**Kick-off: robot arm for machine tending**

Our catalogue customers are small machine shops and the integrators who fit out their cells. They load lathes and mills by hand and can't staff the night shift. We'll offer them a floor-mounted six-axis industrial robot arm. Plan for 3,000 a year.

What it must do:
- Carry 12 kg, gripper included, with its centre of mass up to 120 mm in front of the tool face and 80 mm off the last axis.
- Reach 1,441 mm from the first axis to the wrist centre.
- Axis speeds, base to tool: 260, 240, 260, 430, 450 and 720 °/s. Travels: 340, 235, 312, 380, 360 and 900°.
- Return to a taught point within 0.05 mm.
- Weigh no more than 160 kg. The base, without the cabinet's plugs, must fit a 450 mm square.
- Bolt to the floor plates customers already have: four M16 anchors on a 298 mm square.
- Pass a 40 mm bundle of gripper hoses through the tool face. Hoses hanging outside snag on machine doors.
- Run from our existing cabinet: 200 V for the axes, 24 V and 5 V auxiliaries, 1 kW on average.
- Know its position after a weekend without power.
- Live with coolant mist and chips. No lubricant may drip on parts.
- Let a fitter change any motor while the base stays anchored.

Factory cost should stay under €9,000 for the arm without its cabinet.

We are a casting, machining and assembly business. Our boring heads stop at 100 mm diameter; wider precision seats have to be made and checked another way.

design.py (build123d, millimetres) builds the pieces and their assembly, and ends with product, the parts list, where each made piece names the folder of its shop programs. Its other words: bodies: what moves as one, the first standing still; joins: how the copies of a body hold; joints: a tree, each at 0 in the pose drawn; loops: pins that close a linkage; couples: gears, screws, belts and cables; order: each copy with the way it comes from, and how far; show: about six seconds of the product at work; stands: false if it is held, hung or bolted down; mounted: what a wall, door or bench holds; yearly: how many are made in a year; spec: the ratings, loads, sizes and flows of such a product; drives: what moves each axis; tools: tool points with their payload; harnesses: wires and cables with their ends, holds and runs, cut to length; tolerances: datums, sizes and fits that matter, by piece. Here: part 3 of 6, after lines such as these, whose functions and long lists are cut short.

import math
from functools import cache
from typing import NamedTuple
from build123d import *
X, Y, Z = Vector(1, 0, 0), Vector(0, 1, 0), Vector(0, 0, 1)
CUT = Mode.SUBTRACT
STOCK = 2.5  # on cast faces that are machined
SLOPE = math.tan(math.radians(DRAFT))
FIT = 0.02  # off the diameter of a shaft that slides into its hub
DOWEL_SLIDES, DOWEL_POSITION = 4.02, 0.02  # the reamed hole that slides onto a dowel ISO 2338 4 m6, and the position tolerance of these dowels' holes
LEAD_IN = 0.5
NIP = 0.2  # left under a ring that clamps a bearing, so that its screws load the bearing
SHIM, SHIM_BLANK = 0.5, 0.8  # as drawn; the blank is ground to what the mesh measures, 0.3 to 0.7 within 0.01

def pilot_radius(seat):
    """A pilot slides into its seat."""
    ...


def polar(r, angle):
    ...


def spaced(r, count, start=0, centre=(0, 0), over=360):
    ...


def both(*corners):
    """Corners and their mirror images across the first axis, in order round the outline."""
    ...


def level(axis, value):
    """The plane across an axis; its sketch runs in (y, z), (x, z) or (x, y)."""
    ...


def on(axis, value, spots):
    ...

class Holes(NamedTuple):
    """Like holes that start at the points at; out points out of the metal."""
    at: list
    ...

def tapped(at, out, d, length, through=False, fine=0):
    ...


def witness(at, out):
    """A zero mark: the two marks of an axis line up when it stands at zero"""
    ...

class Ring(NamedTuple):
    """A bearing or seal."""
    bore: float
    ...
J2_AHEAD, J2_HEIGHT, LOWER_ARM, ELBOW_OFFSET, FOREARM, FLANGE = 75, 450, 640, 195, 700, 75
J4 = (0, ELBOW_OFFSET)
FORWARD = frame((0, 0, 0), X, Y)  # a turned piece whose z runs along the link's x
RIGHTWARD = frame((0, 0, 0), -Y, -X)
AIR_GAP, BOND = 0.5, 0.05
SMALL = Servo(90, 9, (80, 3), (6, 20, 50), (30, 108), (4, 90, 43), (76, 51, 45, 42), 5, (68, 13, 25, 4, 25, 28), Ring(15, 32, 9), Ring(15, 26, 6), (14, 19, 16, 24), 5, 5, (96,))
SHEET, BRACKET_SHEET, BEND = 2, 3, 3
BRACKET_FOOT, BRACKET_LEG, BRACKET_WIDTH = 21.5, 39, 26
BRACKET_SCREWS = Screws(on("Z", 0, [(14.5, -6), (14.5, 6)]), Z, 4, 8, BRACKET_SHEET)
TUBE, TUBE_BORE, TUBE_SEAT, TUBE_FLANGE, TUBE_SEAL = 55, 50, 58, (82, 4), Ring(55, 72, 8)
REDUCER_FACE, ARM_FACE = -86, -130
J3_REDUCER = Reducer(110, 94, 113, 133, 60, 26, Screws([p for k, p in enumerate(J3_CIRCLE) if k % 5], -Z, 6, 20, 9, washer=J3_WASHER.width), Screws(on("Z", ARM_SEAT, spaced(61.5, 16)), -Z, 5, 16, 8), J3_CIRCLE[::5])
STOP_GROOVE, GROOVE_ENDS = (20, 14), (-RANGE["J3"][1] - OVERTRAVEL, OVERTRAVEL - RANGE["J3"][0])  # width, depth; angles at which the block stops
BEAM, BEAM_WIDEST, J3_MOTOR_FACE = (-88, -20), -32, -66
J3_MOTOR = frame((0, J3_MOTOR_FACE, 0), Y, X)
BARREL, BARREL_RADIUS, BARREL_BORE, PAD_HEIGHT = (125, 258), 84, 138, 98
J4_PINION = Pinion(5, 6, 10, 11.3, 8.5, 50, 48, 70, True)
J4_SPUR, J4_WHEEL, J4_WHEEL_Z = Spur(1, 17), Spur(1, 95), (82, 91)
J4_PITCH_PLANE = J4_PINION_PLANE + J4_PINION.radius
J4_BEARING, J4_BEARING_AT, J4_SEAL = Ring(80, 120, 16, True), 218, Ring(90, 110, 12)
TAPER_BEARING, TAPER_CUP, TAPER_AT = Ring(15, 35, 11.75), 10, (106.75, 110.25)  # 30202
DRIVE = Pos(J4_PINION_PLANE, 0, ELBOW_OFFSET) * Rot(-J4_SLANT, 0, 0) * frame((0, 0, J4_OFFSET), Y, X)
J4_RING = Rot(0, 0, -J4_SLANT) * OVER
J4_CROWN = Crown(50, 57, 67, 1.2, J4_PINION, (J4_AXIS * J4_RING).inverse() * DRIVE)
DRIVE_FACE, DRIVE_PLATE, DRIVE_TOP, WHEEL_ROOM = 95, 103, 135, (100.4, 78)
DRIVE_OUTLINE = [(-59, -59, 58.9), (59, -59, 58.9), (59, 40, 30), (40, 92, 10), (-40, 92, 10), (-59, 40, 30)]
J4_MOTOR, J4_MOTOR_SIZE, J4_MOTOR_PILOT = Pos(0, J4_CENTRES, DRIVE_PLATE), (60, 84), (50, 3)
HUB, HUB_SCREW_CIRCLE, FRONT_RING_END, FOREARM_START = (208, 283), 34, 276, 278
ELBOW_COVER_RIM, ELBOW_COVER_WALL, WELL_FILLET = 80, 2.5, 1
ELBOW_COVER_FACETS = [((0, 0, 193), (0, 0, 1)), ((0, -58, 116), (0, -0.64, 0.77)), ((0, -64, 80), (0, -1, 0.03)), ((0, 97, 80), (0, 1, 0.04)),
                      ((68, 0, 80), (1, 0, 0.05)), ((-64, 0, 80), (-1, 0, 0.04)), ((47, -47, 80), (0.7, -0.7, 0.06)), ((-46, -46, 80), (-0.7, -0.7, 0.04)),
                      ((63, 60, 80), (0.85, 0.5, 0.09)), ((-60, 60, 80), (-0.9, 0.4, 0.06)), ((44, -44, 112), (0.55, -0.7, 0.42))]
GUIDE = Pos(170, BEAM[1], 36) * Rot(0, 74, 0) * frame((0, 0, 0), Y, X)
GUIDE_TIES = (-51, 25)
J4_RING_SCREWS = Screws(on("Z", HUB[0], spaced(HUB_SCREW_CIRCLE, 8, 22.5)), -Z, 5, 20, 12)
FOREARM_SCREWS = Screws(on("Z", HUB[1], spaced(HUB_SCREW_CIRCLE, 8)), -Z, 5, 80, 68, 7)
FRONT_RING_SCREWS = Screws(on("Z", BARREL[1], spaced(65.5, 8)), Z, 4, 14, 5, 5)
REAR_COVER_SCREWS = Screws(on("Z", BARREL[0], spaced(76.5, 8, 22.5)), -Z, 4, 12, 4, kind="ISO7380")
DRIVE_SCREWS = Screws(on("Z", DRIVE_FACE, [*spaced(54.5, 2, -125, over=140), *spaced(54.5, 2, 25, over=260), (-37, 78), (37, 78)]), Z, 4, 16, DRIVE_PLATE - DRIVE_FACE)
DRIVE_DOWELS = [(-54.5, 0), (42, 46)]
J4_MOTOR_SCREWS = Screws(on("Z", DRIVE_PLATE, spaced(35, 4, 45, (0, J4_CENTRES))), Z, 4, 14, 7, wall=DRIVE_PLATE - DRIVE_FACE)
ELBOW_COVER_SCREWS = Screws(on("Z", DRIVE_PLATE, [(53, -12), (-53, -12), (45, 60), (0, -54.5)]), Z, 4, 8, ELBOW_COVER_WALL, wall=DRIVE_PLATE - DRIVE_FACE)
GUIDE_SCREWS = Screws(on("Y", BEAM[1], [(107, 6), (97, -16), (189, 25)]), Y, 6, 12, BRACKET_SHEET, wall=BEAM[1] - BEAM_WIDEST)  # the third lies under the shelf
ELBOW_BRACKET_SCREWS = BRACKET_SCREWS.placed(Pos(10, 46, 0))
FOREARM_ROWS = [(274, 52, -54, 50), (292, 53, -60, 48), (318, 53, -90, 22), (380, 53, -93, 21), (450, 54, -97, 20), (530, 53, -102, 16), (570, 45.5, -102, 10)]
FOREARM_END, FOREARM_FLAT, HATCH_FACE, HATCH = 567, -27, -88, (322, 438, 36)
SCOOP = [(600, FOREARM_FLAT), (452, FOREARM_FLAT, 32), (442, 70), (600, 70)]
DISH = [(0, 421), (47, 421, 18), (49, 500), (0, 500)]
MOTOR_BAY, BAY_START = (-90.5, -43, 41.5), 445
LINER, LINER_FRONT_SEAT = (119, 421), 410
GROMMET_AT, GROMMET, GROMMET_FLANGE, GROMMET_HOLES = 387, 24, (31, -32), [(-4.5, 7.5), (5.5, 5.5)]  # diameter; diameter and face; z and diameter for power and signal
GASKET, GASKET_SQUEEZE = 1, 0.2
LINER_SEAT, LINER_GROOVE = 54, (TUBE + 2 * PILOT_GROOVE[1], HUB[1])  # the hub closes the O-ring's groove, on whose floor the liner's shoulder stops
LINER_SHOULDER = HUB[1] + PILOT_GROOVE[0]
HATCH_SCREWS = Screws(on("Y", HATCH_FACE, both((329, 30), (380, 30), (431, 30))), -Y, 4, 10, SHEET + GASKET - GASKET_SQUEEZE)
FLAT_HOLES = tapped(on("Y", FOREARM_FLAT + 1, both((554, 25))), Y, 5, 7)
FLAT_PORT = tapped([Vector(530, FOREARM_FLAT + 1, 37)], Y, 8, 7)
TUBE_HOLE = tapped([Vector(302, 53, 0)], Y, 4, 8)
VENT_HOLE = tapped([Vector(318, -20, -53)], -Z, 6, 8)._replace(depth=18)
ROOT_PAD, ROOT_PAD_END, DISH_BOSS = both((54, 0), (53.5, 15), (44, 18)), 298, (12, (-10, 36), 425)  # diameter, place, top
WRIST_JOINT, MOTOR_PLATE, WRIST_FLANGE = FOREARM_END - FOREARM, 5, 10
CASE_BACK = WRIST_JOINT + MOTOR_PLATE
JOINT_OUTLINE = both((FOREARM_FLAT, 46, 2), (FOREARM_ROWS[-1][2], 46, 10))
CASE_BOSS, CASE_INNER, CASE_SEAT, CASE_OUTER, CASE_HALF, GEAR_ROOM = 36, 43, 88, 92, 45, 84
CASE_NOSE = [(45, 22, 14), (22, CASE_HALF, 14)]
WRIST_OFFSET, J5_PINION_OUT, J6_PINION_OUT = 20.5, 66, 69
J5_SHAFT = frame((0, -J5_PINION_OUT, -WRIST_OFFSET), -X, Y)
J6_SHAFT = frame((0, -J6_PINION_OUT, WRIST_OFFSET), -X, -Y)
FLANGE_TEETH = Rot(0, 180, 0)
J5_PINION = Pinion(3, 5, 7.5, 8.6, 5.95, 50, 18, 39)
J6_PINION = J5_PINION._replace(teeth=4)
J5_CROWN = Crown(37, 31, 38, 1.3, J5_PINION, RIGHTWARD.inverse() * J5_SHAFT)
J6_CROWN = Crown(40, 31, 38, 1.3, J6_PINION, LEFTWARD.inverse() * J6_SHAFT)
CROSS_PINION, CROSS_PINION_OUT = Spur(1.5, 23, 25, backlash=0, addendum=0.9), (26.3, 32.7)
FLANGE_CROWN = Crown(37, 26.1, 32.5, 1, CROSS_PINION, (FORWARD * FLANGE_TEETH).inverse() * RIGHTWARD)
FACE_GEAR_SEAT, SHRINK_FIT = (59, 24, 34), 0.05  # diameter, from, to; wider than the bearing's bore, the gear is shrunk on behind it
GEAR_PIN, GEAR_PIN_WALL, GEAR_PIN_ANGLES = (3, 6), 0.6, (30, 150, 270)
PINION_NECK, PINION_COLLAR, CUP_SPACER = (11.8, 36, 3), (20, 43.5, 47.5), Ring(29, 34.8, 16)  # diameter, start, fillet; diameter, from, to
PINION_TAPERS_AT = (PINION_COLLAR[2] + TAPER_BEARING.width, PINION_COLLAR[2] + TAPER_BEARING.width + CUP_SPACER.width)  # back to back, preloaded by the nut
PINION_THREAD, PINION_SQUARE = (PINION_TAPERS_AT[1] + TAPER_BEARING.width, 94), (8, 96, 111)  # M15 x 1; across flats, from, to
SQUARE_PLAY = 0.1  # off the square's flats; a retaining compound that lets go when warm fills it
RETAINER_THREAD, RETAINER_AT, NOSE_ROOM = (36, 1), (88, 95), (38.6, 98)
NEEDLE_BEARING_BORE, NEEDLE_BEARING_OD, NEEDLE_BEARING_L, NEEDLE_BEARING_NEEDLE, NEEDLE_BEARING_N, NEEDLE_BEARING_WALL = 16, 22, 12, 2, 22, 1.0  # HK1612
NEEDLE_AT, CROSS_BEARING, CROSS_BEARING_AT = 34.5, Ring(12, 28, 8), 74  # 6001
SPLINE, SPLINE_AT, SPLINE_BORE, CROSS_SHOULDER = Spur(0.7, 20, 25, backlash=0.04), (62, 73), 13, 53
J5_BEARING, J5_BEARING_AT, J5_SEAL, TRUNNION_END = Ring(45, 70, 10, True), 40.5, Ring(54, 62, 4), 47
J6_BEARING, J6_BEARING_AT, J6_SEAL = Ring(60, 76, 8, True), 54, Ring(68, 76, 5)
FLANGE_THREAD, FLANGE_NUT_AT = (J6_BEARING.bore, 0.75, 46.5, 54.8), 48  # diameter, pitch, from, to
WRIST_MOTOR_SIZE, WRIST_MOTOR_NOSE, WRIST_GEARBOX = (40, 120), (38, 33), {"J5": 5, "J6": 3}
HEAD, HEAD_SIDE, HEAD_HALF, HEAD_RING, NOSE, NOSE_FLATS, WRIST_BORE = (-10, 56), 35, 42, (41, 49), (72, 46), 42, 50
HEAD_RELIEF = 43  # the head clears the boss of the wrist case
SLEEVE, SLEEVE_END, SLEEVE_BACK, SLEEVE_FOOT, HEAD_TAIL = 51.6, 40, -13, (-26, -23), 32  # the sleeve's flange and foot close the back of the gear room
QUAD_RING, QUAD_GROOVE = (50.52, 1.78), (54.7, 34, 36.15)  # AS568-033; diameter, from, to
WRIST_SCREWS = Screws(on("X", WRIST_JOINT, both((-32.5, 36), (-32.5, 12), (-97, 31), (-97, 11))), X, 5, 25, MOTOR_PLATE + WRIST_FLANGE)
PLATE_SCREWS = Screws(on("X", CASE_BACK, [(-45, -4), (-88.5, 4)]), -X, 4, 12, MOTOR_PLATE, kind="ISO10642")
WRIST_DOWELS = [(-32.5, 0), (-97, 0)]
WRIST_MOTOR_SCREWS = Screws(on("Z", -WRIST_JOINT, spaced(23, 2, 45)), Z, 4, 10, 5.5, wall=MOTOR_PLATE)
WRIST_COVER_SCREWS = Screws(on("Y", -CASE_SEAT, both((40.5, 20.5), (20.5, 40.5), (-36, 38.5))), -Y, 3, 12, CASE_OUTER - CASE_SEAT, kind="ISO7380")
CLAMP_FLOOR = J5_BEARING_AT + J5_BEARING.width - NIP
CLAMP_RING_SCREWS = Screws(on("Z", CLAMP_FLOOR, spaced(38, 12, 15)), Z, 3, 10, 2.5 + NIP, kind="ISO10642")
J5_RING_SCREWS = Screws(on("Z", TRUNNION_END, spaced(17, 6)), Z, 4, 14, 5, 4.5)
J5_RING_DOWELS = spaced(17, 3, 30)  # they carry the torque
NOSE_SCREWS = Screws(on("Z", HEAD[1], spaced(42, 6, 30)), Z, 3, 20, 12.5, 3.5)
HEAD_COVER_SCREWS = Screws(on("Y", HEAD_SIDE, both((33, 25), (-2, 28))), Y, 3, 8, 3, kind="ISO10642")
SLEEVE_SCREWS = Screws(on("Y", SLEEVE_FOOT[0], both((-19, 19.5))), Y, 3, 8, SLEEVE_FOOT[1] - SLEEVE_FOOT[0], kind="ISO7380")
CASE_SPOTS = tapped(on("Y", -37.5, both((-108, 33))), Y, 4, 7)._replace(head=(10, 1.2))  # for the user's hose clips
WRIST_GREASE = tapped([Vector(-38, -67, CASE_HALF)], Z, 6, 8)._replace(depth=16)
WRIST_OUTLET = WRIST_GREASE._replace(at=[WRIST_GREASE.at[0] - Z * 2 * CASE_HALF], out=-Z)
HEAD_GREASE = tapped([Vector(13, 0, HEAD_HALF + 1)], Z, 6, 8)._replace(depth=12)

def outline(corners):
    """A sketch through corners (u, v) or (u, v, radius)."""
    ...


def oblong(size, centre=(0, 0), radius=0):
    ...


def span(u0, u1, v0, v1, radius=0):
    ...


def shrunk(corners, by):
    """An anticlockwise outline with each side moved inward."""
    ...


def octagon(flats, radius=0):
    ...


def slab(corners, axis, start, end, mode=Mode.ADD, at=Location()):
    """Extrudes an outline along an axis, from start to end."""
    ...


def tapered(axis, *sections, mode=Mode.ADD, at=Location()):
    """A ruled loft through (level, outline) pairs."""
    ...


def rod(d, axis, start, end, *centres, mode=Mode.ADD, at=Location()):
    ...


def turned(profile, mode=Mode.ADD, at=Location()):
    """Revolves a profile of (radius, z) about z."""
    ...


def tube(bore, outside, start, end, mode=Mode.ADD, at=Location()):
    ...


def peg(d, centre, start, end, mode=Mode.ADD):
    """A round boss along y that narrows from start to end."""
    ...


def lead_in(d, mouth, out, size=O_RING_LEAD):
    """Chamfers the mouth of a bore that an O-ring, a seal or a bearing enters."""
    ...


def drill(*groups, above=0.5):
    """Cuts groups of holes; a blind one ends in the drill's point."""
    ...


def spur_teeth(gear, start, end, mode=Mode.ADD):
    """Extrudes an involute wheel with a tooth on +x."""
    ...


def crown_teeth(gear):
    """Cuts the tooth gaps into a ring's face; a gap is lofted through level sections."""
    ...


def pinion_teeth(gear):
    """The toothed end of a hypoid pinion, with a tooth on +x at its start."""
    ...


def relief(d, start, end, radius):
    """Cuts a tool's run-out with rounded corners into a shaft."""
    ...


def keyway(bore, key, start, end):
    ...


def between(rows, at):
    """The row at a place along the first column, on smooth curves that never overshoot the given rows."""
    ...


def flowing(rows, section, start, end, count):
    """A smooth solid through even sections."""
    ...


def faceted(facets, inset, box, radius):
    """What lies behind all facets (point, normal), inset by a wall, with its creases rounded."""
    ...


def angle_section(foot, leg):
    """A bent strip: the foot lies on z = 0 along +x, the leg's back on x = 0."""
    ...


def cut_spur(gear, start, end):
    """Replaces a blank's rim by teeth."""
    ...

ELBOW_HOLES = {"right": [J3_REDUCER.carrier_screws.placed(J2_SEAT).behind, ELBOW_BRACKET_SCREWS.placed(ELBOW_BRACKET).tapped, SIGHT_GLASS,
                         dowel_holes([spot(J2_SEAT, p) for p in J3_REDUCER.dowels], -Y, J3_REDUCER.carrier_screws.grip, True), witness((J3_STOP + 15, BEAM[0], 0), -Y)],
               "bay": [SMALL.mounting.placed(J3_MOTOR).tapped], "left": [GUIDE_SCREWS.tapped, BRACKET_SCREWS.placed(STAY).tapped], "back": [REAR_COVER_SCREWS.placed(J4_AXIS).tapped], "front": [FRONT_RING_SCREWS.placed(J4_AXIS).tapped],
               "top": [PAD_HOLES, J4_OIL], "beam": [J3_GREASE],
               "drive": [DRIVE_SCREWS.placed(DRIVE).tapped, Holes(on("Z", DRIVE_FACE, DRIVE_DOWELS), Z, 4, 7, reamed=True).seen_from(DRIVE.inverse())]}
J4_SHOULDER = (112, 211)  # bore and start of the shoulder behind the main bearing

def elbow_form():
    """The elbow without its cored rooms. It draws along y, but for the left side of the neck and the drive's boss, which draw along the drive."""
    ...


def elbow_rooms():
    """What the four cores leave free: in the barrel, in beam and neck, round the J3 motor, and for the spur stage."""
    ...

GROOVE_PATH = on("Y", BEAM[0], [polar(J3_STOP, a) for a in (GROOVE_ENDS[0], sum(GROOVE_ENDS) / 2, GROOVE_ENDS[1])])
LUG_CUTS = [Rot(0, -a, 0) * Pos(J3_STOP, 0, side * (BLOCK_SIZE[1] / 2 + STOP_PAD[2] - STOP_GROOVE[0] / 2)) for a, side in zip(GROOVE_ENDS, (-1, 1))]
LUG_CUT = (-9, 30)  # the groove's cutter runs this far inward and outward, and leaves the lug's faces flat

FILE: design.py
def make_elbow_housing():
    with BuildSketch(level("Y", BEAM[0])) as groove:
        SlotArc(Edge.make_three_point_arc(*((p.X, p.Z) for p in GROOVE_PATH)), STOP_GROOVE[0])
    with BuildPart() as elbow:
        add(elbow_form())
        add(elbow_rooms(), mode=CUT)
        rod(2 * BARREL_RADIUS + 6, "X", BARREL[0] - 5, BARREL[0], J4, mode=CUT)
        rod(160, "X", BARREL[1], BARREL[1] + 5, J4, mode=CUT)
        slab(span(110, 220, -40, 40), "Z", ELBOW_OFFSET + PAD_HEIGHT, 310, CUT)
        slab(span(-70, 70, -70, 100), "Z", DRIVE_FACE, DRIVE_FACE + 5, CUT, DRIVE)
        rod(BARREL_BORE, "X", BARREL[0], 135, J4, mode=CUT)
        rod(J4_SHOULDER[0], "X", J4_SHOULDER[1] - 1, BARREL[1], J4, mode=CUT)
        rod(J4_BEARING.outside, "X", J4_BEARING_AT, BARREL[1], J4, mode=CUT)
        lead_in(J4_BEARING.outside, (BARREL[1], *J4), X)
        lead_in(BARREL_BORE, (BARREL[0], *J4), -X)
        slab(oblong((SMALL.square + 6,) * 2, radius=11), "Z", 0, STOCK + 1, CUT, J3_MOTOR)
        rod(SMALL.pilot[0], "Y", REDUCER_FACE + J3_REDUCER.carrier_screws.grip, J3_MOTOR_FACE, mode=CUT)
        rod(J3_REDUCER.carrier, "Y", BEAM[0] - 1, REDUCER_FACE, mode=CUT)
        extrude(groove.sketch, STOP_GROOVE[1], Y, mode=CUT)
        for place in LUG_CUTS:
            r = STOP_GROOVE[0] / 2
            slab(span(LUG_CUT[0] - r, LUG_CUT[1] + r, -r, r, r), "Y", BEAM[0], BEAM[0] + STOP_GROOVE[1], CUT, place)
        drill(*sum(ELBOW_HOLES.values(), []))
    return elbow.part


def screw_wells(grow, floor, radius):
    """The open wells in which the elbow cover's screws sit, rounded at their floors."""
    plan = lambda r: [(-r, -r, r - 0.2), (45, -r), (45, r), (-r, r, r - 0.2)]
    with BuildPart() as well:
        tapered("Z", (floor, plan(4.5 + grow)), (200, plan(6.2 + grow)))
        fillet(well.faces().sort_by(Axis.Z)[0].edges().sort_by(Axis.X)[:-1], radius)
    return [Pos(p.X, p.Y) * Rot(0, 0, 0 if p.X > 0 else 180 if p.X < 0 else -90) * well.part for p in ELBOW_COVER_SCREWS.at]


@cache
def elbow_cover_form():
    with BuildPart() as form:
        add(faceted(ELBOW_COVER_FACETS, 0, ((-100, -100, ELBOW_COVER_RIM), (100, 120, 250)), 4.5))
        add(screw_wells(0, DRIVE_PLATE + ELBOW_COVER_WALL, WELL_FILLET), mode=CUT)
    return form.part


def make_elbow_cover():
    with BuildPart() as room:
        add(faceted(ELBOW_COVER_FACETS, ELBOW_COVER_WALL, ((-100, -100, ELBOW_COVER_RIM - 1), (100, 120, 250)), 2))
        for well in screw_wells(ELBOW_COVER_WALL, DRIVE_PLATE, WELL_FILLET + ELBOW_COVER_WALL):
            add(well, mode=CUT)
            fillet(room.edges(Select.NEW), WELL_FILLET)
    with BuildPart() as cover:
        add(elbow_cover_form())
        add(room.part, mode=CUT)
        slab([(-38, 70), (-4, 70), (-6, 140, 8), (-36, 140, 8)], "Y", 85, 110, CUT)  # cable way
        drill(ELBOW_COVER_SCREWS.clear)
    return cover.part


def shelf(width, leg, foot, holes, slots):
    """A leg that the harness is tied to, bent up from a flat foot."""
    with BuildPart() as part:
        slab(angle_section(SHELF_ROOT, leg), "Y", -width / 2, width / 2)
        slab(foot, "Z", 0, BRACKET_SHEET)
        drill(holes)
        for centre in slots:
            slab(oblong(TIE_SLOT, centre, TIE_SLOT[1] / 2), "X", 0, BRACKET_SHEET, CUT)
    return part.part


SHELF_ROOT, TIE_SLOT = 8, (7, 3)
CABLE_BRACKET = (BRACKET_WIDTH, BRACKET_LEG, [(SHELF_ROOT, -BRACKET_WIDTH / 2), (BRACKET_FOOT, -BRACKET_WIDTH / 2, 3), (BRACKET_FOOT, BRACKET_WIDTH / 2, 3), (SHELF_ROOT, BRACKET_WIDTH / 2)],
                 BRACKET_SCREWS.clear, [(0, 14), (0, 27.5)])
CABLE_GUIDE = (120, 38, [(SHELF_ROOT, -60), (16, -60, 3), (22, -30, 6), (22, 55, 6), (43, 81, 4), (28, 99, 4), (3, 78, 3), (3, 63), (SHELF_ROOT, 60)],
               GUIDE_SCREWS.clear.seen_from(GUIDE), [(u, v) for u in GUIDE_TIES for v in (14, 26)])
ELBOW_SHELF = (44, 34, [(SHELF_ROOT, -22), (24, -22, 4), (46, 30, 8), (46, 60, 4), (10, 60, 4), (10, 28), (SHELF_ROOT, 22)], ELBOW_BRACKET_SCREWS.clear, [(0, 18)])


def make_cable_bracket():
    return shelf(*CABLE_BRACKET)


def make_cable_guide():
    return shelf(*CABLE_GUIDE)


def make_elbow_bracket():
    return shelf(*ELBOW_SHELF)


# ---------------------------------------------------------------- J4 drive

CONE_SEAT, CUP_SEAT = TAPER_BEARING.bore + 0.018, TAPER_BEARING.outside - 0.03  # n6 and R7
NUT_THREAD = (TAPER_AT[1] + TAPER_BEARING.width, 129)  # M15 x 1
J4_NECK = (15, J4_PINION.end - 1, J4_WHEEL_Z[0], 3)  # diameter, from, to, fillet
CONE_FILLET = 0.6  # ground with the cones' seat; the largest that a 30202 clears
J4_SHAFT_BLANK = [(0, J4_PINION.end), (J4_PINION.tip, J4_PINION.end), (J4_PINION.tip, J4_WHEEL_Z[0]), (J4_WHEEL.tip, J4_WHEEL_Z[0]), (J4_WHEEL.tip, J4_WHEEL_Z[1]), (10.5, J4_WHEEL_Z[1]), (10.5, DRIVE_FACE),
                  (CONE_SEAT / 2, DRIVE_FACE), (CONE_SEAT / 2, NUT_THREAD[0] - 0.2), (7.5, NUT_THREAD[0]), (7.5, NUT_THREAD[1], 0.7), (0, NUT_THREAD[1])]
J4_SPUR_BLANK = [(4, -22, 0.3), (J4_SPUR.tip, -22), (J4_SPUR.tip, -11), (7, -11), (7, -4, 0.3), (4, -4, 0.3)]
J4_RING_BLANK = [(TUBE / 2 + 0.5, J4_PITCH_PLANE + 4), (J4_CROWN.inner, J4_PITCH_PLANE + 4), (J4_CROWN.inner, J4_PITCH_PLANE - J4_CROWN.top), (J4_CROWN.outer, J4_PITCH_PLANE - J4_CROWN.top),
                 (J4_CROWN.outer, 204, 1), (45, 204), (45, J4_BEARING_AT - SHIM, LEAD_IN), (J4_BEARING.bore / 2, J4_BEARING_AT - SHIM, LEAD_IN), (J4_BEARING.bore / 2, HUB[0] - SHIM), (TUBE / 2 + 0.5, HUB[0] - SHIM)]
J4_RING_HOLES = [h.seen_from(J4_RING) for h in (J4_RING_SCREWS.clear, J4_RING_SCREWS.clear._replace(at=on("Z", J4_PITCH_PLANE + 4, spaced(HUB_SCREW_CIRCLE, 8)), d=9))]
J4_BEARING_END = J4_BEARING_AT + J4_BEARING.width
J4_HUB = [(TUBE / 2 + 0.05, HUB[0], LEAD_IN), (J4_BEARING.bore / 2, HUB[0], LEAD_IN), (J4_BEARING.bore / 2, J4_BEARING_END), (J4_SEAL.bore / 2, J4_BEARING_END), (J4_SEAL.bore / 2, HUB[1], 1), (TUBE / 2 + 0.05, HUB[1], LEAD_IN)]
FRONT_RING = [(53, J4_BEARING_END), (pilot_radius(J4_BEARING.outside), J4_BEARING_END, LEAD_IN), (pilot_radius(J4_BEARING.outside), BARREL[1] + NIP), (71, BARREL[1] + NIP), (71, BARREL[1] + 10, 1), (61, BARREL[1] + 10),
              (61, FRONT_RING_END, 1.5), (J4_SEAL.outside / 2, FRONT_RING_END, LEAD_IN), (J4_SEAL.outside / 2, FRONT_RING_END - J4_SEAL.width), (53, FRONT_RING_END - J4_SEAL.width)]
REAR_COVER = [(TUBE_SEAL.outside / 2, BARREL[0] - 4, LEAD_IN), (BARREL_RADIUS - 1, BARREL[0] - 4, 1), (BARREL_RADIUS - 1, BARREL[0]), (pilot_radius(BARREL_BORE), BARREL[0]), (pilot_radius(BARREL_BORE), BARREL[0] + 8, 1),
              (TUBE / 2 + 1, BARREL[0] + 8), (TUBE / 2 + 1, BARREL[0] + 4), (TUBE_SEAL.outside / 2, BARREL[0] + 4)]
RING_RELIEF = (69, 12, 11, 34)  # between the lobes of its flange: radius and width of the slot, and the angles of its ends
RING_RELIEFS = [on("Z", FRONT_RING[4][1], spaced(RING_RELIEF[0], 3, RING_RELIEF[2] + 90 * k, over=1.5 * (RING_RELIEF[3] - RING_RELIEF[2]))) for k in range(4)]
RING_MARK = witness((0, 61, FRONT_RING_END - 4), Y)
REAR_GROOVE, FRONT_GROOVE, HUB_GROOVE = (BARREL_BORE, BARREL[0] + 2.5), (J4_BEARING.outside, BARREL[1] - 7), (81, HUB[1], -1)
LINER_TUBE = [(WRIST_BORE / 2, LINER[0], 1), (TUBE / 2, LINER[0], 1), (TUBE / 2, LINER_SHOULDER), (LINER_SEAT / 2, LINER_SHOULDER), (LINER_SEAT / 2, LINER[1], LEAD_IN), (WRIST_BORE / 2, LINER[1], 1)]
DRIVE_HOLES = [DRIVE_SCREWS.clear, J4_MOTOR_SCREWS.tapped, ELBOW_COVER_SCREWS.tapped, Holes(on("Z", DRIVE_PLATE, DRIVE_DOWELS), Z, DOWEL_SLIDES, DRIVE_PLATE - DRIVE_FACE, through=True, reamed=True)]
DRIVE_BOSS, TAPER_SHOULDER, J4_PINION_WAY = 46, 29, 22


@cache
def drive_housing_casting():
    with BuildPart() as housing:
        tapered("Z", (DRIVE_FACE - STOCK, DRIVE_OUTLINE), (DRIVE_PLATE + 1.5, [(0.994 * u, 0.994 * v, 0.994 * r) for u, v, r in DRIVE_OUTLINE]))
        turned([(0, DRIVE_PLATE), (DRIVE_BOSS / 2, DRIVE_PLATE), (DRIVE_BOSS / 2 - 1, DRIVE_TOP + STOCK), (0, DRIVE_TOP + STOCK)])
        turned([(0, DRIVE_FACE - STOCK), (TAPER_SHOULDER / 2 - 1.5, DRIVE_FACE - STOCK), (TAPER_SHOULDER / 2 - STOCK, DRIVE_TOP - 12, 2), (0, DRIVE_TOP - 12)], CUT)
    return housing.part


def make_j4_drive_housing():
    with BuildPart() as housing:
        add(drive_housing_casting())
        slab(oblong((200, 200)), "Z", DRIVE_FACE, DRIVE_TOP, Mode.INTERSECT)
        tube(DRIVE_BOSS + 1, 240, DRIVE_PLATE, DRIVE_TOP, CUT)
        cup = CUP_SEAT / 2
        turned([(0, DRIVE_FACE), (cup, DRIVE_FACE), (cup, TAPER_AT[0]), (TAPER_SHOULDER / 2, TAPER_AT[0]), (TAPER_SHOULDER / 2, TAPER_AT[1]), (cup, TAPER_AT[1]), (cup, DRIVE_TOP), (0, DRIVE_TOP)], CUT)
        lead_in(CUP_SEAT, Z * DRIVE_FACE, -Z, LEAD_IN)
        lead_in(CUP_SEAT, Z * DRIVE_TOP, Z, LEAD_IN)
        rod(J4_MOTOR_PILOT[0], "Z", -J4_MOTOR_PILOT[1] - 0.5, 0, mode=CUT, at=J4_MOTOR)
        rod(J4_PINION_WAY, "Z", -10, 0, mode=CUT, at=J4_MOTOR)
        drill(*DRIVE_HOLES)
    return housing.part


def make_j4_pinion_shaft():
    with BuildPart() as shaft:
        pinion_teeth(J4_PINION)
        turned(J4_SHAFT_BLANK)
        relief(*J4_NECK)
        fillet(shaft.edges().filter_by(GeomType.CIRCLE).sort_by_distance((0, 0, DRIVE_FACE))[0], CONE_FILLET)
        cut_spur(J4_WHEEL, *J4_WHEEL_Z)
    return shaft.part


def make_j4_motor_pinion():
    with BuildPart() as pinion:
        turned(J4_SPUR_BLANK)
        cut_spur(J4_SPUR, -22, -11)
        keyway(8, 2, -22, -4)
    return pinion.part


def make_j4_ring_gear():
    """Its teeth point to +z, so z runs against the forearm's x."""
    with BuildPart() as ring:
        turned([(r, -z, *more) for r, z, *more in J4_RING_BLANK])
        drill(*J4_RING_HOLES)
        crown_teeth(J4_CROWN)
    return ring.part


def make_j4_hub():
    with BuildPart() as hub:
        turned(J4_HUB)
        groove_face(*HUB_GROOVE)
        drill(J4_RING_SCREWS.tapped, FOREARM_SCREWS.clear)
    return hub.part


def make_j4_front_ring():
    with BuildSketch(level("Z", BARREL[1])) as reliefs:
        for path in RING_RELIEFS:
            SlotArc(Edge.make_three_point_arc(*((p.X, p.Y) for p in path)), RING_RELIEF[1])
    with BuildPart() as ring:
        turned(FRONT_RING)
        groove_pilot(*FRONT_GROOVE)
        extrude(reliefs.sketch, FRONT_RING_END - BARREL[1], Z, mode=CUT)
        drill(FRONT_RING_SCREWS.clear, RING_MARK)
    return ring.part


def make_j4_rear_cover():
    with BuildPart() as cover:
        turned(REAR_COVER)
        groove_pilot(*REAR_GROOVE)
        drill(REAR_COVER_SCREWS.clear)
    return cover.part


def make_forearm_liner():
    with BuildPart() as liner:
        turned(LINER_TUBE)
        rod(GROMMET, "X", -TUBE, 0, (0, GROMMET_AT), mode=CUT)
    return liner.part

def make_liner_grommet():
    """A plug with a saddle that lies on the liner; x = 0 is its middle."""
    with BuildPart() as grommet:
        rod(GROMMET_FLANGE[0], "Y", GROMMET_FLANGE[1], 0)
        rod(LINER_SEAT, "X", -GROMMET, GROMMET, mode=CUT)
        rod(GROMMET, "Y", GROMMET_FLANGE[1], 0)
        rod(WRIST_BORE, "X", -GROMMET, GROMMET, mode=CUT)
        for z, d in GROMMET_HOLES:
            rod(d, "Y", GROMMET_FLANGE[1], 0, (0, z), mode=CUT)
    return grommet.part


# ---------------------------------------------------------------- forearm

AT_WRIST = Pos(FOREARM, 0, 0)
HATCH_OUTLINE, HATCH_WINDOW = span(*HATCH[:2], -HATCH[2], HATCH[2], 6), span(HATCH[0] + 10, HATCH[1] - 8, -24, 24, 8)
FOREARM_HOLES = {"back": [FOREARM_SCREWS.placed(FORWARD).tapped], "front": [WRIST_SCREWS.placed(AT_WRIST).tapped, Holes(on("X", FOREARM_END, WRIST_DOWELS), X, DOWEL_SLIDES, 7, reamed=True)],
                 "right": [HATCH_SCREWS.tapped], "flat": [FLAT_HOLES, FLAT_PORT], "left": [TUBE_HOLE], "rim": [VENT_HOLE, witness((HUB[1], 0, between(FOREARM_ROWS, HUB[1])[1]), Z)]}


def forearm_section(x, half, far, corner):
    """Half round on the left, square-shouldered on the right, where the motors lie."""
    return (level("X", x).location * outline([(half, -half, half - 0.2), (half, half, half - 0.2), (far + 1, half, corner), (far, 0), (far + 1, -half, corner)])).outer_wire()


@cache
def forearm_form():
    with BuildPart() as form:
        add(flowing(FOREARM_ROWS, forearm_section, FOREARM_START - STOCK, FOREARM_END + STOCK, 24))
        slab(ROOT_PAD, "X", FOREARM_START - 1, ROOT_PAD_END)
    return form.part


@cache
def forearm_core():
    """Bore, scoop, motor bay and hatch."""
    bore = TUBE / 2
    with BuildPart() as dish:
        revolve(FORWARD * Plane.XZ.location * outline(DISH), Axis.X)
        slab(span(FOREARM_FLAT, 60, -60, 60), "X", 400, 500, Mode.INTERSECT)
        rod(DISH_BOSS[0], "X", 400, DISH_BOSS[2], DISH_BOSS[1], mode=CUT)
    with BuildPart() as core:
        add(dish.part)
        turned([(0, 250), (bore - STOCK, 250), (bore - STOCK, 304), (44, 312), (44, 400), (bore - 1.5, LINER_FRONT_SEAT), (bore - 1.5, 436), (0, 436)], at=FORWARD)
        slab(SCOOP, "Z", -70, 70)
        rod(14, "Y", FOREARM_FLAT - 1, FOREARM_FLAT + 1, *((p.X, p.Z) for p in FLAT_HOLES.at + FLAT_PORT.at), mode=CUT)
        slab(span(*MOTOR_BAY[:2], -MOTOR_BAY[2], MOTOR_BAY[2], 4), "X", BAY_START, 600)
        slab(span(-76, -36, -40, 40, 8), "X", 400, BAY_START + 2)
        slab(span(-76, -10, -40, 40, 8), "X", HATCH[0] + 2, 401)
        slab(HATCH_WINDOW, "Y", -120, -70)
    return core.part


def make_forearm():
    with BuildPart() as forearm:
        add(forearm_form())
        add(forearm_core(), mode=CUT)
        slab(oblong((300, 300)), "X", FOREARM_START, FOREARM_END, Mode.INTERSECT)
        rod(J4_SEAL.bore + FIT, "X", FOREARM_START, HUB[1], mode=CUT)
        rod(LINER_SEAT + BOND, "X", HUB[1], LINER[1] + 1, mode=CUT)
        rod(LINER_GROOVE[0], "X", HUB[1], LINER_SHOULDER, mode=CUT)
        lead_in(LINER_GROOVE[0], X * HUB[1], -X, LEAD_IN)
        slab(span(290, HATCH[1] + 1, -60, 60), "Y", -110, HATCH_FACE, CUT)
        drill(*sum(FOREARM_HOLES.values(), []))
    return forearm.part


def make_forearm_cover():
    with BuildPart() as cover:
        slab(HATCH_OUTLINE, "Y", HATCH_FACE - HATCH_SCREWS.grip, HATCH_FACE - HATCH_SCREWS.grip + SHEET)
        drill(HATCH_SCREWS.clear)
    return cover.part


def make_hatch_gasket():
    with BuildPart() as gasket:
        slab(HATCH_OUTLINE, "Y", HATCH_FACE - GASKET, HATCH_FACE)
        slab(HATCH_WINDOW, "Y", HATCH_FACE - GASKET, HATCH_FACE, CUT)
        drill(HATCH_SCREWS.clear)
    return gasket.part


# ---------------------------------------------------------------- wrist

PINION_SPOTS = [(-J5_PINION_OUT, -WRIST_OFFSET), (-J6_PINION_OUT, WRIST_OFFSET)]
COVER_BACK = -46
CASE_HOLES = {"back": [WRIST_SCREWS.clear._replace(at=[p + X * MOTOR_PLATE for p in WRIST_SCREWS.at], out=-X, depth=WRIST_FLANGE), PLATE_SCREWS.tapped, Holes(on("X", CASE_BACK, WRIST_DOWELS), -X, 4, 7, reamed=True)],
              "seat": [WRIST_COVER_SCREWS.tapped], "left": [CASE_SPOTS], "room": [CLAMP_RING_SCREWS.placed(RIGHTWARD).tapped], "plugs": [WRIST_GREASE, WRIST_OUTLET, witness((0, -CASE_INNER - 3, CASE_HALF + 0.4), Z)]}
RETAINER_HOLES = tapped(on("X", -NOSE_ROOM[1], PINION_SPOTS), -X, RETAINER_THREAD[0], NOSE_ROOM[1] - RETAINER_AT[0] + 2, True, RETAINER_THREAD[1])
PINION_WAYS = Holes(on("X", CASE_BACK, PINION_SPOTS), -X, 22, -CASE_BACK - 25, through=True)
PLATE_HOLES = [WRIST_SCREWS.clear._replace(at=WRIST_SCREWS.at, out=-X, depth=MOTOR_PLATE), PLATE_SCREWS.clear, WRIST_MOTOR_SCREWS.placed(J5_SHAFT, J6_SHAFT).tapped,
               Holes(on("X", WRIST_JOINT, WRIST_DOWELS), -X, DOWEL_SLIDES, MOTOR_PLATE, through=True, reamed=True)]
HEAD_HOLES = {"front": [NOSE_SCREWS.placed(FORWARD).tapped], "right": [J5_RING_SCREWS.placed(RIGHTWARD).tapped, Holes(on("Z", TRUNNION_END, J5_RING_DOWELS), Z, 4, 7, reamed=True).seen_from(RIGHTWARD.inverse())], "left": [HEAD_COVER_SCREWS.tapped], "tail": [SLEEVE_SCREWS.tapped],
              "top": [HEAD_GREASE, witness((0, -24, HEAD_HALF - 0.3), Z)]}
HEAD_COVER = both((HEAD_RING[0] - 2, 31, 3), (16, 36, 10), (HEAD[0] + 3, 33, 4), (SLEEVE_BACK, 23, 4))
CROSS_ROOM, CROSS_WAY, CROSS_BORE = 38, 18, NEEDLE_BEARING_OD - 0.03  # R7
J5_BEARING_END, J6_BEARING_END = J5_BEARING_AT + J5_BEARING.width, J6_BEARING_AT + J6_BEARING.width
CROSS_END, CROSS_JOURNAL = CROSS_BEARING_AT + CROSS_BEARING.width, NEEDLE_BEARING_BORE - FIT / 2
CROSS_THREAD = tapped([Z * (CROSS_END - SHIM)], Z, 4, 9)
WRIST_PINION_SHANK = [(0, J5_PINION.end), (J5_PINION.tip, J5_PINION.end), (J5_PINION.tip, PINION_COLLAR[1]), (PINION_COLLAR[0] / 2, PINION_COLLAR[1]), (PINION_COLLAR[0] / 2, PINION_COLLAR[2]), (CONE_SEAT / 2, PINION_COLLAR[2]),
                      (CONE_SEAT / 2, PINION_THREAD[0] - 2.7), (7.5, PINION_THREAD[0] - 2.5), (7.5, PINION_THREAD[1], 0.7), (5.3, PINION_THREAD[1]), (5.3, PINION_SQUARE[2], 1.5), (0, PINION_SQUARE[2])]
SPACER_RING = [(CUP_SPACER.bore / 2, 0, 0.3), (CUP_SPACER.outside / 2, 0, 0.3), (CUP_SPACER.outside / 2, CUP_SPACER.width, 0.3), (CUP_SPACER.bore / 2, CUP_SPACER.width, 0.3)]
CUP_FACES, CUP_LAND = (PINION_TAPERS_AT[0] - TAPER_CUP, PINION_TAPERS_AT[1] + TAPER_CUP), 32.4
PINION_BORES = [NOSE_ROOM, (TAPER_BEARING.outside, CUP_FACES[0]), (CUP_LAND, CUP_FACES[0] - 2.5)]  # diameter, floor
PINION_RETAINER = [(CUP_LAND / 2, CUP_FACES[1]), (17.3, CUP_FACES[1]), (17.3, RETAINER_AT[0]), (RETAINER_THREAD[0] / 2, RETAINER_AT[0] + 0.7), (RETAINER_THREAD[0] / 2, RETAINER_AT[1], LEAD_IN),
                   (13, RETAINER_AT[1]), (13, RETAINER_AT[0]), (CUP_LAND / 2, RETAINER_AT[0])]
RETAINER_PINS = Holes(on("Z", RETAINER_AT[1], spaced(15.2, 4)), Z, 2.5, 4)  # for a pin spanner
SEAL_RING = [(J5_BEARING.bore / 2 - 0.025, HEAD_SIDE, LEAD_IN), (J5_SEAL.bore / 2, HEAD_SIDE), (J5_SEAL.bore / 2, J5_BEARING_AT, 0.8), (J5_BEARING.bore / 2 - 0.025, J5_BEARING_AT)]
J5_RING_BLANK = [(11.5, TRUNNION_END + SHIM), (J5_BEARING.bore / 2, TRUNNION_END + SHIM, 0.3), (J5_BEARING.bore / 2, J5_BEARING_END + SHIM), (27, J5_BEARING_END + SHIM), (27, 53.4), (J5_CROWN.outer, 53.4, LEAD_IN), (J5_CROWN.outer, J5_CROWN.tips),
                 (J5_CROWN.inner, J5_CROWN.tips), (J5_CROWN.inner, 56.5), (11.5, 56.5)]
J5_RING_HOLES = [J5_RING_SCREWS.clear, Holes(on("Z", J5_RING_BLANK[-1][1], J5_RING_DOWELS), Z, 4, J5_RING_SCREWS.clear.depth, through=True, reamed=True)]
J6_RING_BLANK = [(SPLINE_BORE / 2, SHIM - CROSS_BEARING_AT), (17.5, SHIM - CROSS_BEARING_AT), (17.5, -83), (J6_CROWN.outer, -83, LEAD_IN), (J6_CROWN.outer, J6_CROWN.tips), (20.5, J6_CROWN.tips),
                 (20.5, -67, 1), (10.5, -67), (10.5, -TRUNNION_END - 1, LEAD_IN), (NEEDLE_BEARING_BORE / 2, -TRUNNION_END - 1, 0.3), (NEEDLE_BEARING_BORE / 2, -CROSS_SHOULDER), (SPLINE_BORE / 2, -CROSS_SHOULDER)]
J6_RING_RELIEF = (2 * J6_RING_BLANK[5][0], 2 * J6_CROWN.inner, -78.5)
SPLINE_HOLE = SPLINE._replace(backlash=0, addendum=1.15)
CROSS_SHAFT = [(0, CROSS_PINION_OUT[0]), (CROSS_PINION.tip, CROSS_PINION_OUT[0]), (CROSS_PINION.tip, CROSS_PINION_OUT[1]), (CROSS_JOURNAL / 2, CROSS_PINION_OUT[1]), (CROSS_JOURNAL / 2, CROSS_SHOULDER),
               (SPLINE.tip, CROSS_SHOULDER), (SPLINE.tip, SPLINE_AT[1]), (CROSS_BEARING.bore / 2, SPLINE_AT[1]), (CROSS_BEARING.bore / 2, CROSS_END - SHIM, LEAD_IN), (0, CROSS_END - SHIM)]
SPLINE_RELIEF = (12.2, CROSS_SHOULDER, SPLINE_AT[0], 1)  # diameter, from, to, fillet
CLAMP_RING = (62, GEAR_ROOM - 0.4)
TOOL_FLANGE = [(FLANGE_CROWN.inner, FACE_GEAR_SEAT[1]), (FACE_GEAR_SEAT[0] / 2, FACE_GEAR_SEAT[1], LEAD_IN), (FACE_GEAR_SEAT[0] / 2, FLANGE_THREAD[2] - LEAD_IN), (J6_BEARING.bore / 2, FLANGE_THREAD[2]),
               (J6_BEARING.bore / 2, J6_BEARING_END + SHIM), (J6_SEAL.bore / 2, J6_BEARING_END + SHIM, 1), (J6_SEAL.bore / 2, FLANGE, 0.8), (WRIST_BORE / 2, FLANGE, 0.8), (WRIST_BORE / 2, SLEEVE_END + 1), (FLANGE_CROWN.inner, SLEEVE_END + 1)]
FACE_GEAR_BORE = FACE_GEAR_SEAT[0] - SHRINK_FIT
FACE_GEAR = [(FLANGE_CROWN.inner, -FLANGE_CROWN.tips), (FLANGE_CROWN.outer, -FLANGE_CROWN.tips), (FLANGE_CROWN.outer, FACE_GEAR_SEAT[2], LEAD_IN), (FACE_GEAR_BORE / 2, FACE_GEAR_SEAT[2], LEAD_IN),
             (FACE_GEAR_BORE / 2, FACE_GEAR_SEAT[1]), (FLANGE_CROWN.inner, FACE_GEAR_SEAT[1])]
FLANGE_NUT = [(FLANGE_THREAD[0] / 2, FLANGE_NUT_AT), (34.5, FLANGE_NUT_AT, LEAD_IN), (34.5, J6_BEARING_AT - 0.8), (33, J6_BEARING_AT), (FLANGE_THREAD[0] / 2, J6_BEARING_AT)]
FLANGE_NUT_PINS = [Holes([Vector(*polar(34.5, a), FLANGE_NUT_AT + 2.8)], Vector(polar(1, a)), 3, 2.5) for a in range(0, 360, 90)]  # for a hook spanner
NOSE_MARK = witness((*polar(40.5, 45), NOSE[0]), Z)
TOOL_HOLES = [tapped(on("Z", FLANGE, spaced(29.5, 8, 22.5)), Z, 4, 8), Holes(on("Z", FLANGE, [(0, 29.5)]), Z, 4, 6, reamed=True), witness((*polar(31, 45), FLANGE), Z)]
J6_NOSE = [(J6_BEARING.outside / 2, HEAD[1] + NIP, 0.3), (NOSE[1], HEAD[1] + NIP), (NOSE[1], NOSE[0], 0.5), (J6_SEAL.outside / 2, NOSE[0], 0.3), (J6_SEAL.outside / 2, NOSE[0] - J6_SEAL.width), (35.5, NOSE[0] - J6_SEAL.width),
           (35.5, J6_BEARING_END), (J6_BEARING.outside / 2, J6_BEARING_END)]
HEAD_SLEEVE = [(WRIST_BORE / 2, -HEAD_TAIL), (44, -HEAD_TAIL), (44, HEAD[0]), (SLEEVE / 2, HEAD[0]), (SLEEVE / 2, SLEEVE_END - 1.5), (SLEEVE / 2 - 0.35, SLEEVE_END), (WRIST_BORE / 2, SLEEVE_END)]
SLEEVE_FLANGE = both((HEAD_SIDE, 25, 2), (16, 39, 10), (-10, 39, 10), (SLEEVE_FOOT[0], 31))
FOOT_CORNER = [(31, -16), (10, -HEAD_TAIL)]
SLEEVE_HOLES = SLEEVE_SCREWS.behind.seen_from(FORWARD)


def make_motor_plate():
    with BuildPart() as plate:
        slab(JOINT_OUTLINE, "X", WRIST_JOINT, CASE_BACK)
        rod(WRIST_MOTOR_NOSE[0], "X", WRIST_JOINT, CASE_BACK, *PINION_SPOTS, mode=CUT)
        drill(*PLATE_HOLES)
    return plate.part


@cache
def wrist_case_casting():
    with BuildPart() as case:
        side = both(*CASE_NOSE, (-50, CASE_HALF, 100), (-92, 42, 100), (CASE_BACK + 2, CASE_HALF))
        tapered("Y", *((y, shrunk(side, (WRIST_GREASE.at[0].Y - y) * SLOPE)) for y in (-CASE_OUTER, -37.5)))
        slab([(-100, -30), (-100, -37.5), (-92, -37.6, 8), (-80, -CASE_INNER, 14), (60, -CASE_INNER), (60, -30)], "Z", -50, 50, CUT)
        fillet([e for e in case.faces().sort_by(Axis.Y)[0].edges() if e.center().X > CASE_BACK + 3], 3)
        slab(JOINT_OUTLINE, "X", CASE_BACK - STOCK, CASE_BACK + WRIST_FLANGE)
        turned([(0, CASE_BOSS - 1.5), (41.5, CASE_BOSS - 1.5), (42, CASE_INNER + 1), (0, CASE_INNER + 1)], at=RIGHTWARD)
        turned([(0, 30), (J5_SEAL.outside / 2 - STOCK, 30), (J5_SEAL.outside / 2 - STOCK, J5_BEARING_END + STOCK), (GEAR_ROOM / 2 - STOCK, J5_BEARING_END + STOCK), (GEAR_ROOM / 2 - 2, CASE_OUTER + 6), (0, CASE_OUTER + 6)], CUT, RIGHTWARD)
        rod(PINION_WAYS.d - 2 * STOCK, "X", CASE_BACK - STOCK, 0, *PINION_SPOTS, mode=CUT)
    return case.part


def make_wrist_case():
    with BuildPart() as case:
        add(wrist_case_casting())
        slab(oblong((300, 200)), "X", CASE_BACK - 5, CASE_BACK, CUT)
        slab(span(COVER_BACK - 0.5, 60, -50, 50), "Y", -CASE_OUTER - 1, -CASE_SEAT, CUT)
        turned([(0, 30), (44, 30), (44, CASE_BOSS), (J5_SEAL.outside / 2, CASE_BOSS, LEAD_IN), (J5_SEAL.outside / 2, J5_BEARING_AT), (J5_BEARING.outside / 2, J5_BEARING_AT), (J5_BEARING.outside / 2, CLAMP_FLOOR, LEAD_IN),
                (GEAR_ROOM / 2, CLAMP_FLOOR), (GEAR_ROOM / 2, 90), (0, 90)], CUT, RIGHTWARD)
        for d, floor in PINION_BORES:
            rod(d, "X", CASE_BACK, -floor, *PINION_SPOTS, mode=CUT)
        for mouth in RETAINER_HOLES.at:
            lead_in(TAPER_BEARING.outside, mouth, -X)
        drill(PINION_WAYS, RETAINER_HOLES, *sum(CASE_HOLES.values(), []))
    return case.part


WRIST_COVER = both(*CASE_NOSE, (COVER_BACK, CASE_HALF, 2))
COVER_BOSS, COVER_SPIGOT, COVER_CAP = 34, 3, Ring(0, 22, 4)


def make_wrist_cover():
    with BuildPart() as cover:
        slab(WRIST_COVER, "Y", -CASE_OUTER, -CASE_SEAT)
        rod(2 * pilot_radius(GEAR_ROOM), "Y", -CASE_SEAT, COVER_SPIGOT - CASE_SEAT)
        rod(COVER_BOSS, "Y", -CASE_SEAT, -CROSS_BEARING_AT - 0.5)
        rod(CROSS_BEARING.outside - FIT, "Y", -CROSS_END, -60, mode=CUT)
        lead_in(CROSS_BEARING.outside, Y * (-CROSS_BEARING_AT - 0.5), Y, LEAD_IN)
        rod(COVER_CAP.outside, "Y", -CASE_OUTER, -60, mode=CUT)
        drill(WRIST_COVER_SCREWS.clear)
    return cover.part


def wrist_pinion(gear):
    with BuildPart() as pinion:
        pinion_teeth(gear)
        turned(WRIST_PINION_SHANK)
        relief(*PINION_NECK[:2], PINION_COLLAR[1], PINION_NECK[2])
        for k in range(4):
            slab(span((PINION_SQUARE[0] - SQUARE_PLAY) / 2, 8, -8, 8), "Z", *PINION_SQUARE[1:], CUT, Rot(0, 0, 90 * k))
    return pinion.part


def make_j5_pinion():
    return wrist_pinion(J5_PINION)


def make_j6_pinion():
    return wrist_pinion(J6_PINION)


def make_cup_spacer():
    with BuildPart() as spacer:
        turned(SPACER_RING)
    return spacer.part


def make_pinion_retainer():
    with BuildPart() as retainer:
        turned(PINION_RETAINER)
        drill(RETAINER_PINS)
    return retainer.part


def make_j5_seal_ring():
    with BuildPart() as ring:
        turned(SEAL_RING)
    return ring.part


def make_j5_ring_gear():
    with BuildPart() as ring:
        turned(J5_RING_BLANK)
        drill(*J5_RING_HOLES)
        crown_teeth(J5_CROWN)
    return ring.part


def make_j6_ring_gear():
    with BuildPart() as ring:
        turned(J6_RING_BLANK)
        tube(*J6_RING_RELIEF, -65, CUT)
        spur_teeth(SPLINE_HOLE, -CROSS_BEARING_AT, -CROSS_SHOULDER, CUT)
        crown_teeth(J6_CROWN)
    return ring.part


def make_j5_clamp_ring():
    with BuildPart() as ring:
        tube(*CLAMP_RING, J5_BEARING_END, CLAMP_FLOOR + CLAMP_RING_SCREWS.grip)
        drill(CLAMP_RING_SCREWS.clear)
    return ring.part


def shim(bearing, outside):
    with BuildPart() as ring:
        tube(bearing.bore + 0.2, outside, 0, SHIM)
    return ring.part


def make_j4_shim():
    return shim(J4_BEARING, 90)


def make_j5_shim():
    return shim(J5_BEARING, 54)


def make_j6_shim():
    return shim(J6_BEARING, 66)


def make_flange_nut():
    with BuildPart() as nut:
        turned(FLANGE_NUT)
        drill(*FLANGE_NUT_PINS)
    return nut.part


def make_cross_shim():
    return shim(CROSS_BEARING, 17)


def make_cross_shaft():
    with BuildPart() as shaft:
        turned(CROSS_SHAFT)
        relief(*SPLINE_RELIEF)
        cut_spur(SPLINE, *SPLINE_AT)
        drill(CROSS_THREAD)
        cut_spur(CROSS_PINION, *CROSS_PINION_OUT)
    return shaft.part


@cache
def wrist_head_core():
    with BuildPart() as core:
        rod(SLEEVE - 2 * STOCK, "X", -40, 70)
    return core.part


@cache
def wrist_head_form():
    with BuildPart() as head:
        rod(2 * HEAD_RING[1], "X", HEAD_RING[0], HEAD[1] + STOCK)
        slab(octagon(2 * HEAD_RING[1] - 3), "X", HEAD_RING[0], HEAD[1] + STOCK, Mode.INTERSECT)
        slab(oblong((2 * NOSE_FLATS, 120)), "X", HEAD_RING[0], HEAD[1] + STOCK, Mode.INTERSECT)
        body = lambda half: both((HEAD_SIDE + 1.5, half - 6, 2), (HEAD_SIDE - 9, half, 4), (0, half + 0.6), (6 - HEAD_SIDE, half, 4), (-HEAD_SIDE - 1.5, half - 6, 2))
        tapered("X", (HEAD[0] - 1.5, body(HEAD_HALF - 1)), (HEAD_RING[0], body(HEAD_HALF + 2)))
        rod(2 * HEAD_TAIL, "Y", -HEAD_SIDE - 1.5, SLEEVE_FOOT[0] + 1.5)
        peg(J5_BEARING.bore + 4, (0, 0), -HEAD_SIDE, -TRUNNION_END - STOCK)
    return head.part


HEAD_BORES = [(J6_BEARING.outside, J6_BEARING_AT), (70, 46), (2 * FLANGE_CROWN.outer + 1, 10), (SLEEVE + BOND, HEAD[0] - 1)]


def make_wrist_head():
    with BuildPart() as head:
        add(wrist_head_form())
        add(wrist_head_core(), mode=CUT)
        slab(span(-50, HEAD_RING[0], -60, 60), "Y", HEAD_SIDE, 50, CUT)
        slab(span(-50, HEAD_RELIEF, -60, 60), "Y", -60, -HEAD_SIDE, CUT)
        slab(span(-50, HEAD[0], -60, 60), "Y", SLEEVE_FOOT[0], 50, CUT)
        rod(J5_BEARING.bore, "Y", -HEAD_SIDE, -TRUNNION_END)
        for d, floor in HEAD_BORES:
            rod(d, "X", floor, 70, mode=CUT)
        rod(110, "X", HEAD[1], 70, mode=CUT)
        rod(CROSS_ROOM, "Y", -CROSS_PINION_OUT[1] - 0.5, 50, mode=CUT)
        rod(CROSS_WAY, "Y", -50, 0, mode=CUT)
        rod(CROSS_BORE, "Y", -50, -NEEDLE_AT, mode=CUT)
        lead_in(CROSS_BORE, -Y * TRUNNION_END, -Y, LEAD_IN)
        drill(*sum(HEAD_HOLES.values(), []))
    return head.part


def make_head_cover():
    with BuildPart() as cover:
        slab(HEAD_COVER, "Y", HEAD_SIDE, HEAD_SIDE + HEAD_COVER_SCREWS.grip)
        drill(HEAD_COVER_SCREWS.clear)
    return cover.part


def make_head_sleeve():
    with BuildPart() as sleeve:
        turned(HEAD_SLEEVE)
        slab(SLEEVE_FLANGE, "Z", -HEAD_TAIL, SLEEVE_END, Mode.INTERSECT)
        slab(span(SLEEVE_FOOT[1], 50, -50, 50), "Z", -HEAD_TAIL, SLEEVE_BACK, CUT)
        a, b = (Vector(p) for p in FOOT_CORNER)
        for side in (-1, 1):
            slab([(side * p.X, p.Y) for p in (a + (a - b) * 0.1, b, Vector(40, b.Y))], "X", *SLEEVE_FOOT, CUT)
        drill(SLEEVE_HOLES)
    return sleeve.part


def make_j6_nose():
    with BuildPart() as nose:
        turned(J6_NOSE)
        slab(oblong((2 * NOSE_FLATS, 120)), "Z", HEAD[1], NOSE[0], Mode.INTERSECT)
        drill(NOSE_SCREWS.clear, NOSE_MARK)
    return nose.part


def gear_pin_holes(radius):
    return [Holes([Vector(*polar(radius, a), sum(FACE_GEAR_SEAT[1:]) / 2)], Vector(polar(1, a)), GEAR_PIN[0], 4, through=True) for a in GEAR_PIN_ANGLES]


def make_tool_flange():
    """Its z runs against the wrist's x, as its gear's does."""
    with BuildPart() as flange:
        turned([(r, -z, *more) for r, z, *more in TOOL_FLANGE])
        tube(SLEEVE, QUAD_GROOVE[0], -QUAD_GROOVE[2], -QUAD_GROOVE[1], CUT)
        drill(*(h.seen_from(FLANGE_TEETH) for h in TOOL_HOLES + gear_pin_holes(FACE_GEAR_SEAT[0] / 2)))
    return flange.part


def make_j6_face_gear():
    """Its teeth point to +z, so z runs against the wrist's x."""
    with BuildPart() as gear:
        turned([(r, -z, *more) for r, z, *more in FACE_GEAR])
        drill(*(h.seen_from(FLANGE_TEETH) for h in gear_pin_holes(FLANGE_CROWN.outer)))
        crown_teeth(FLANGE_CROWN)
    return gear.part
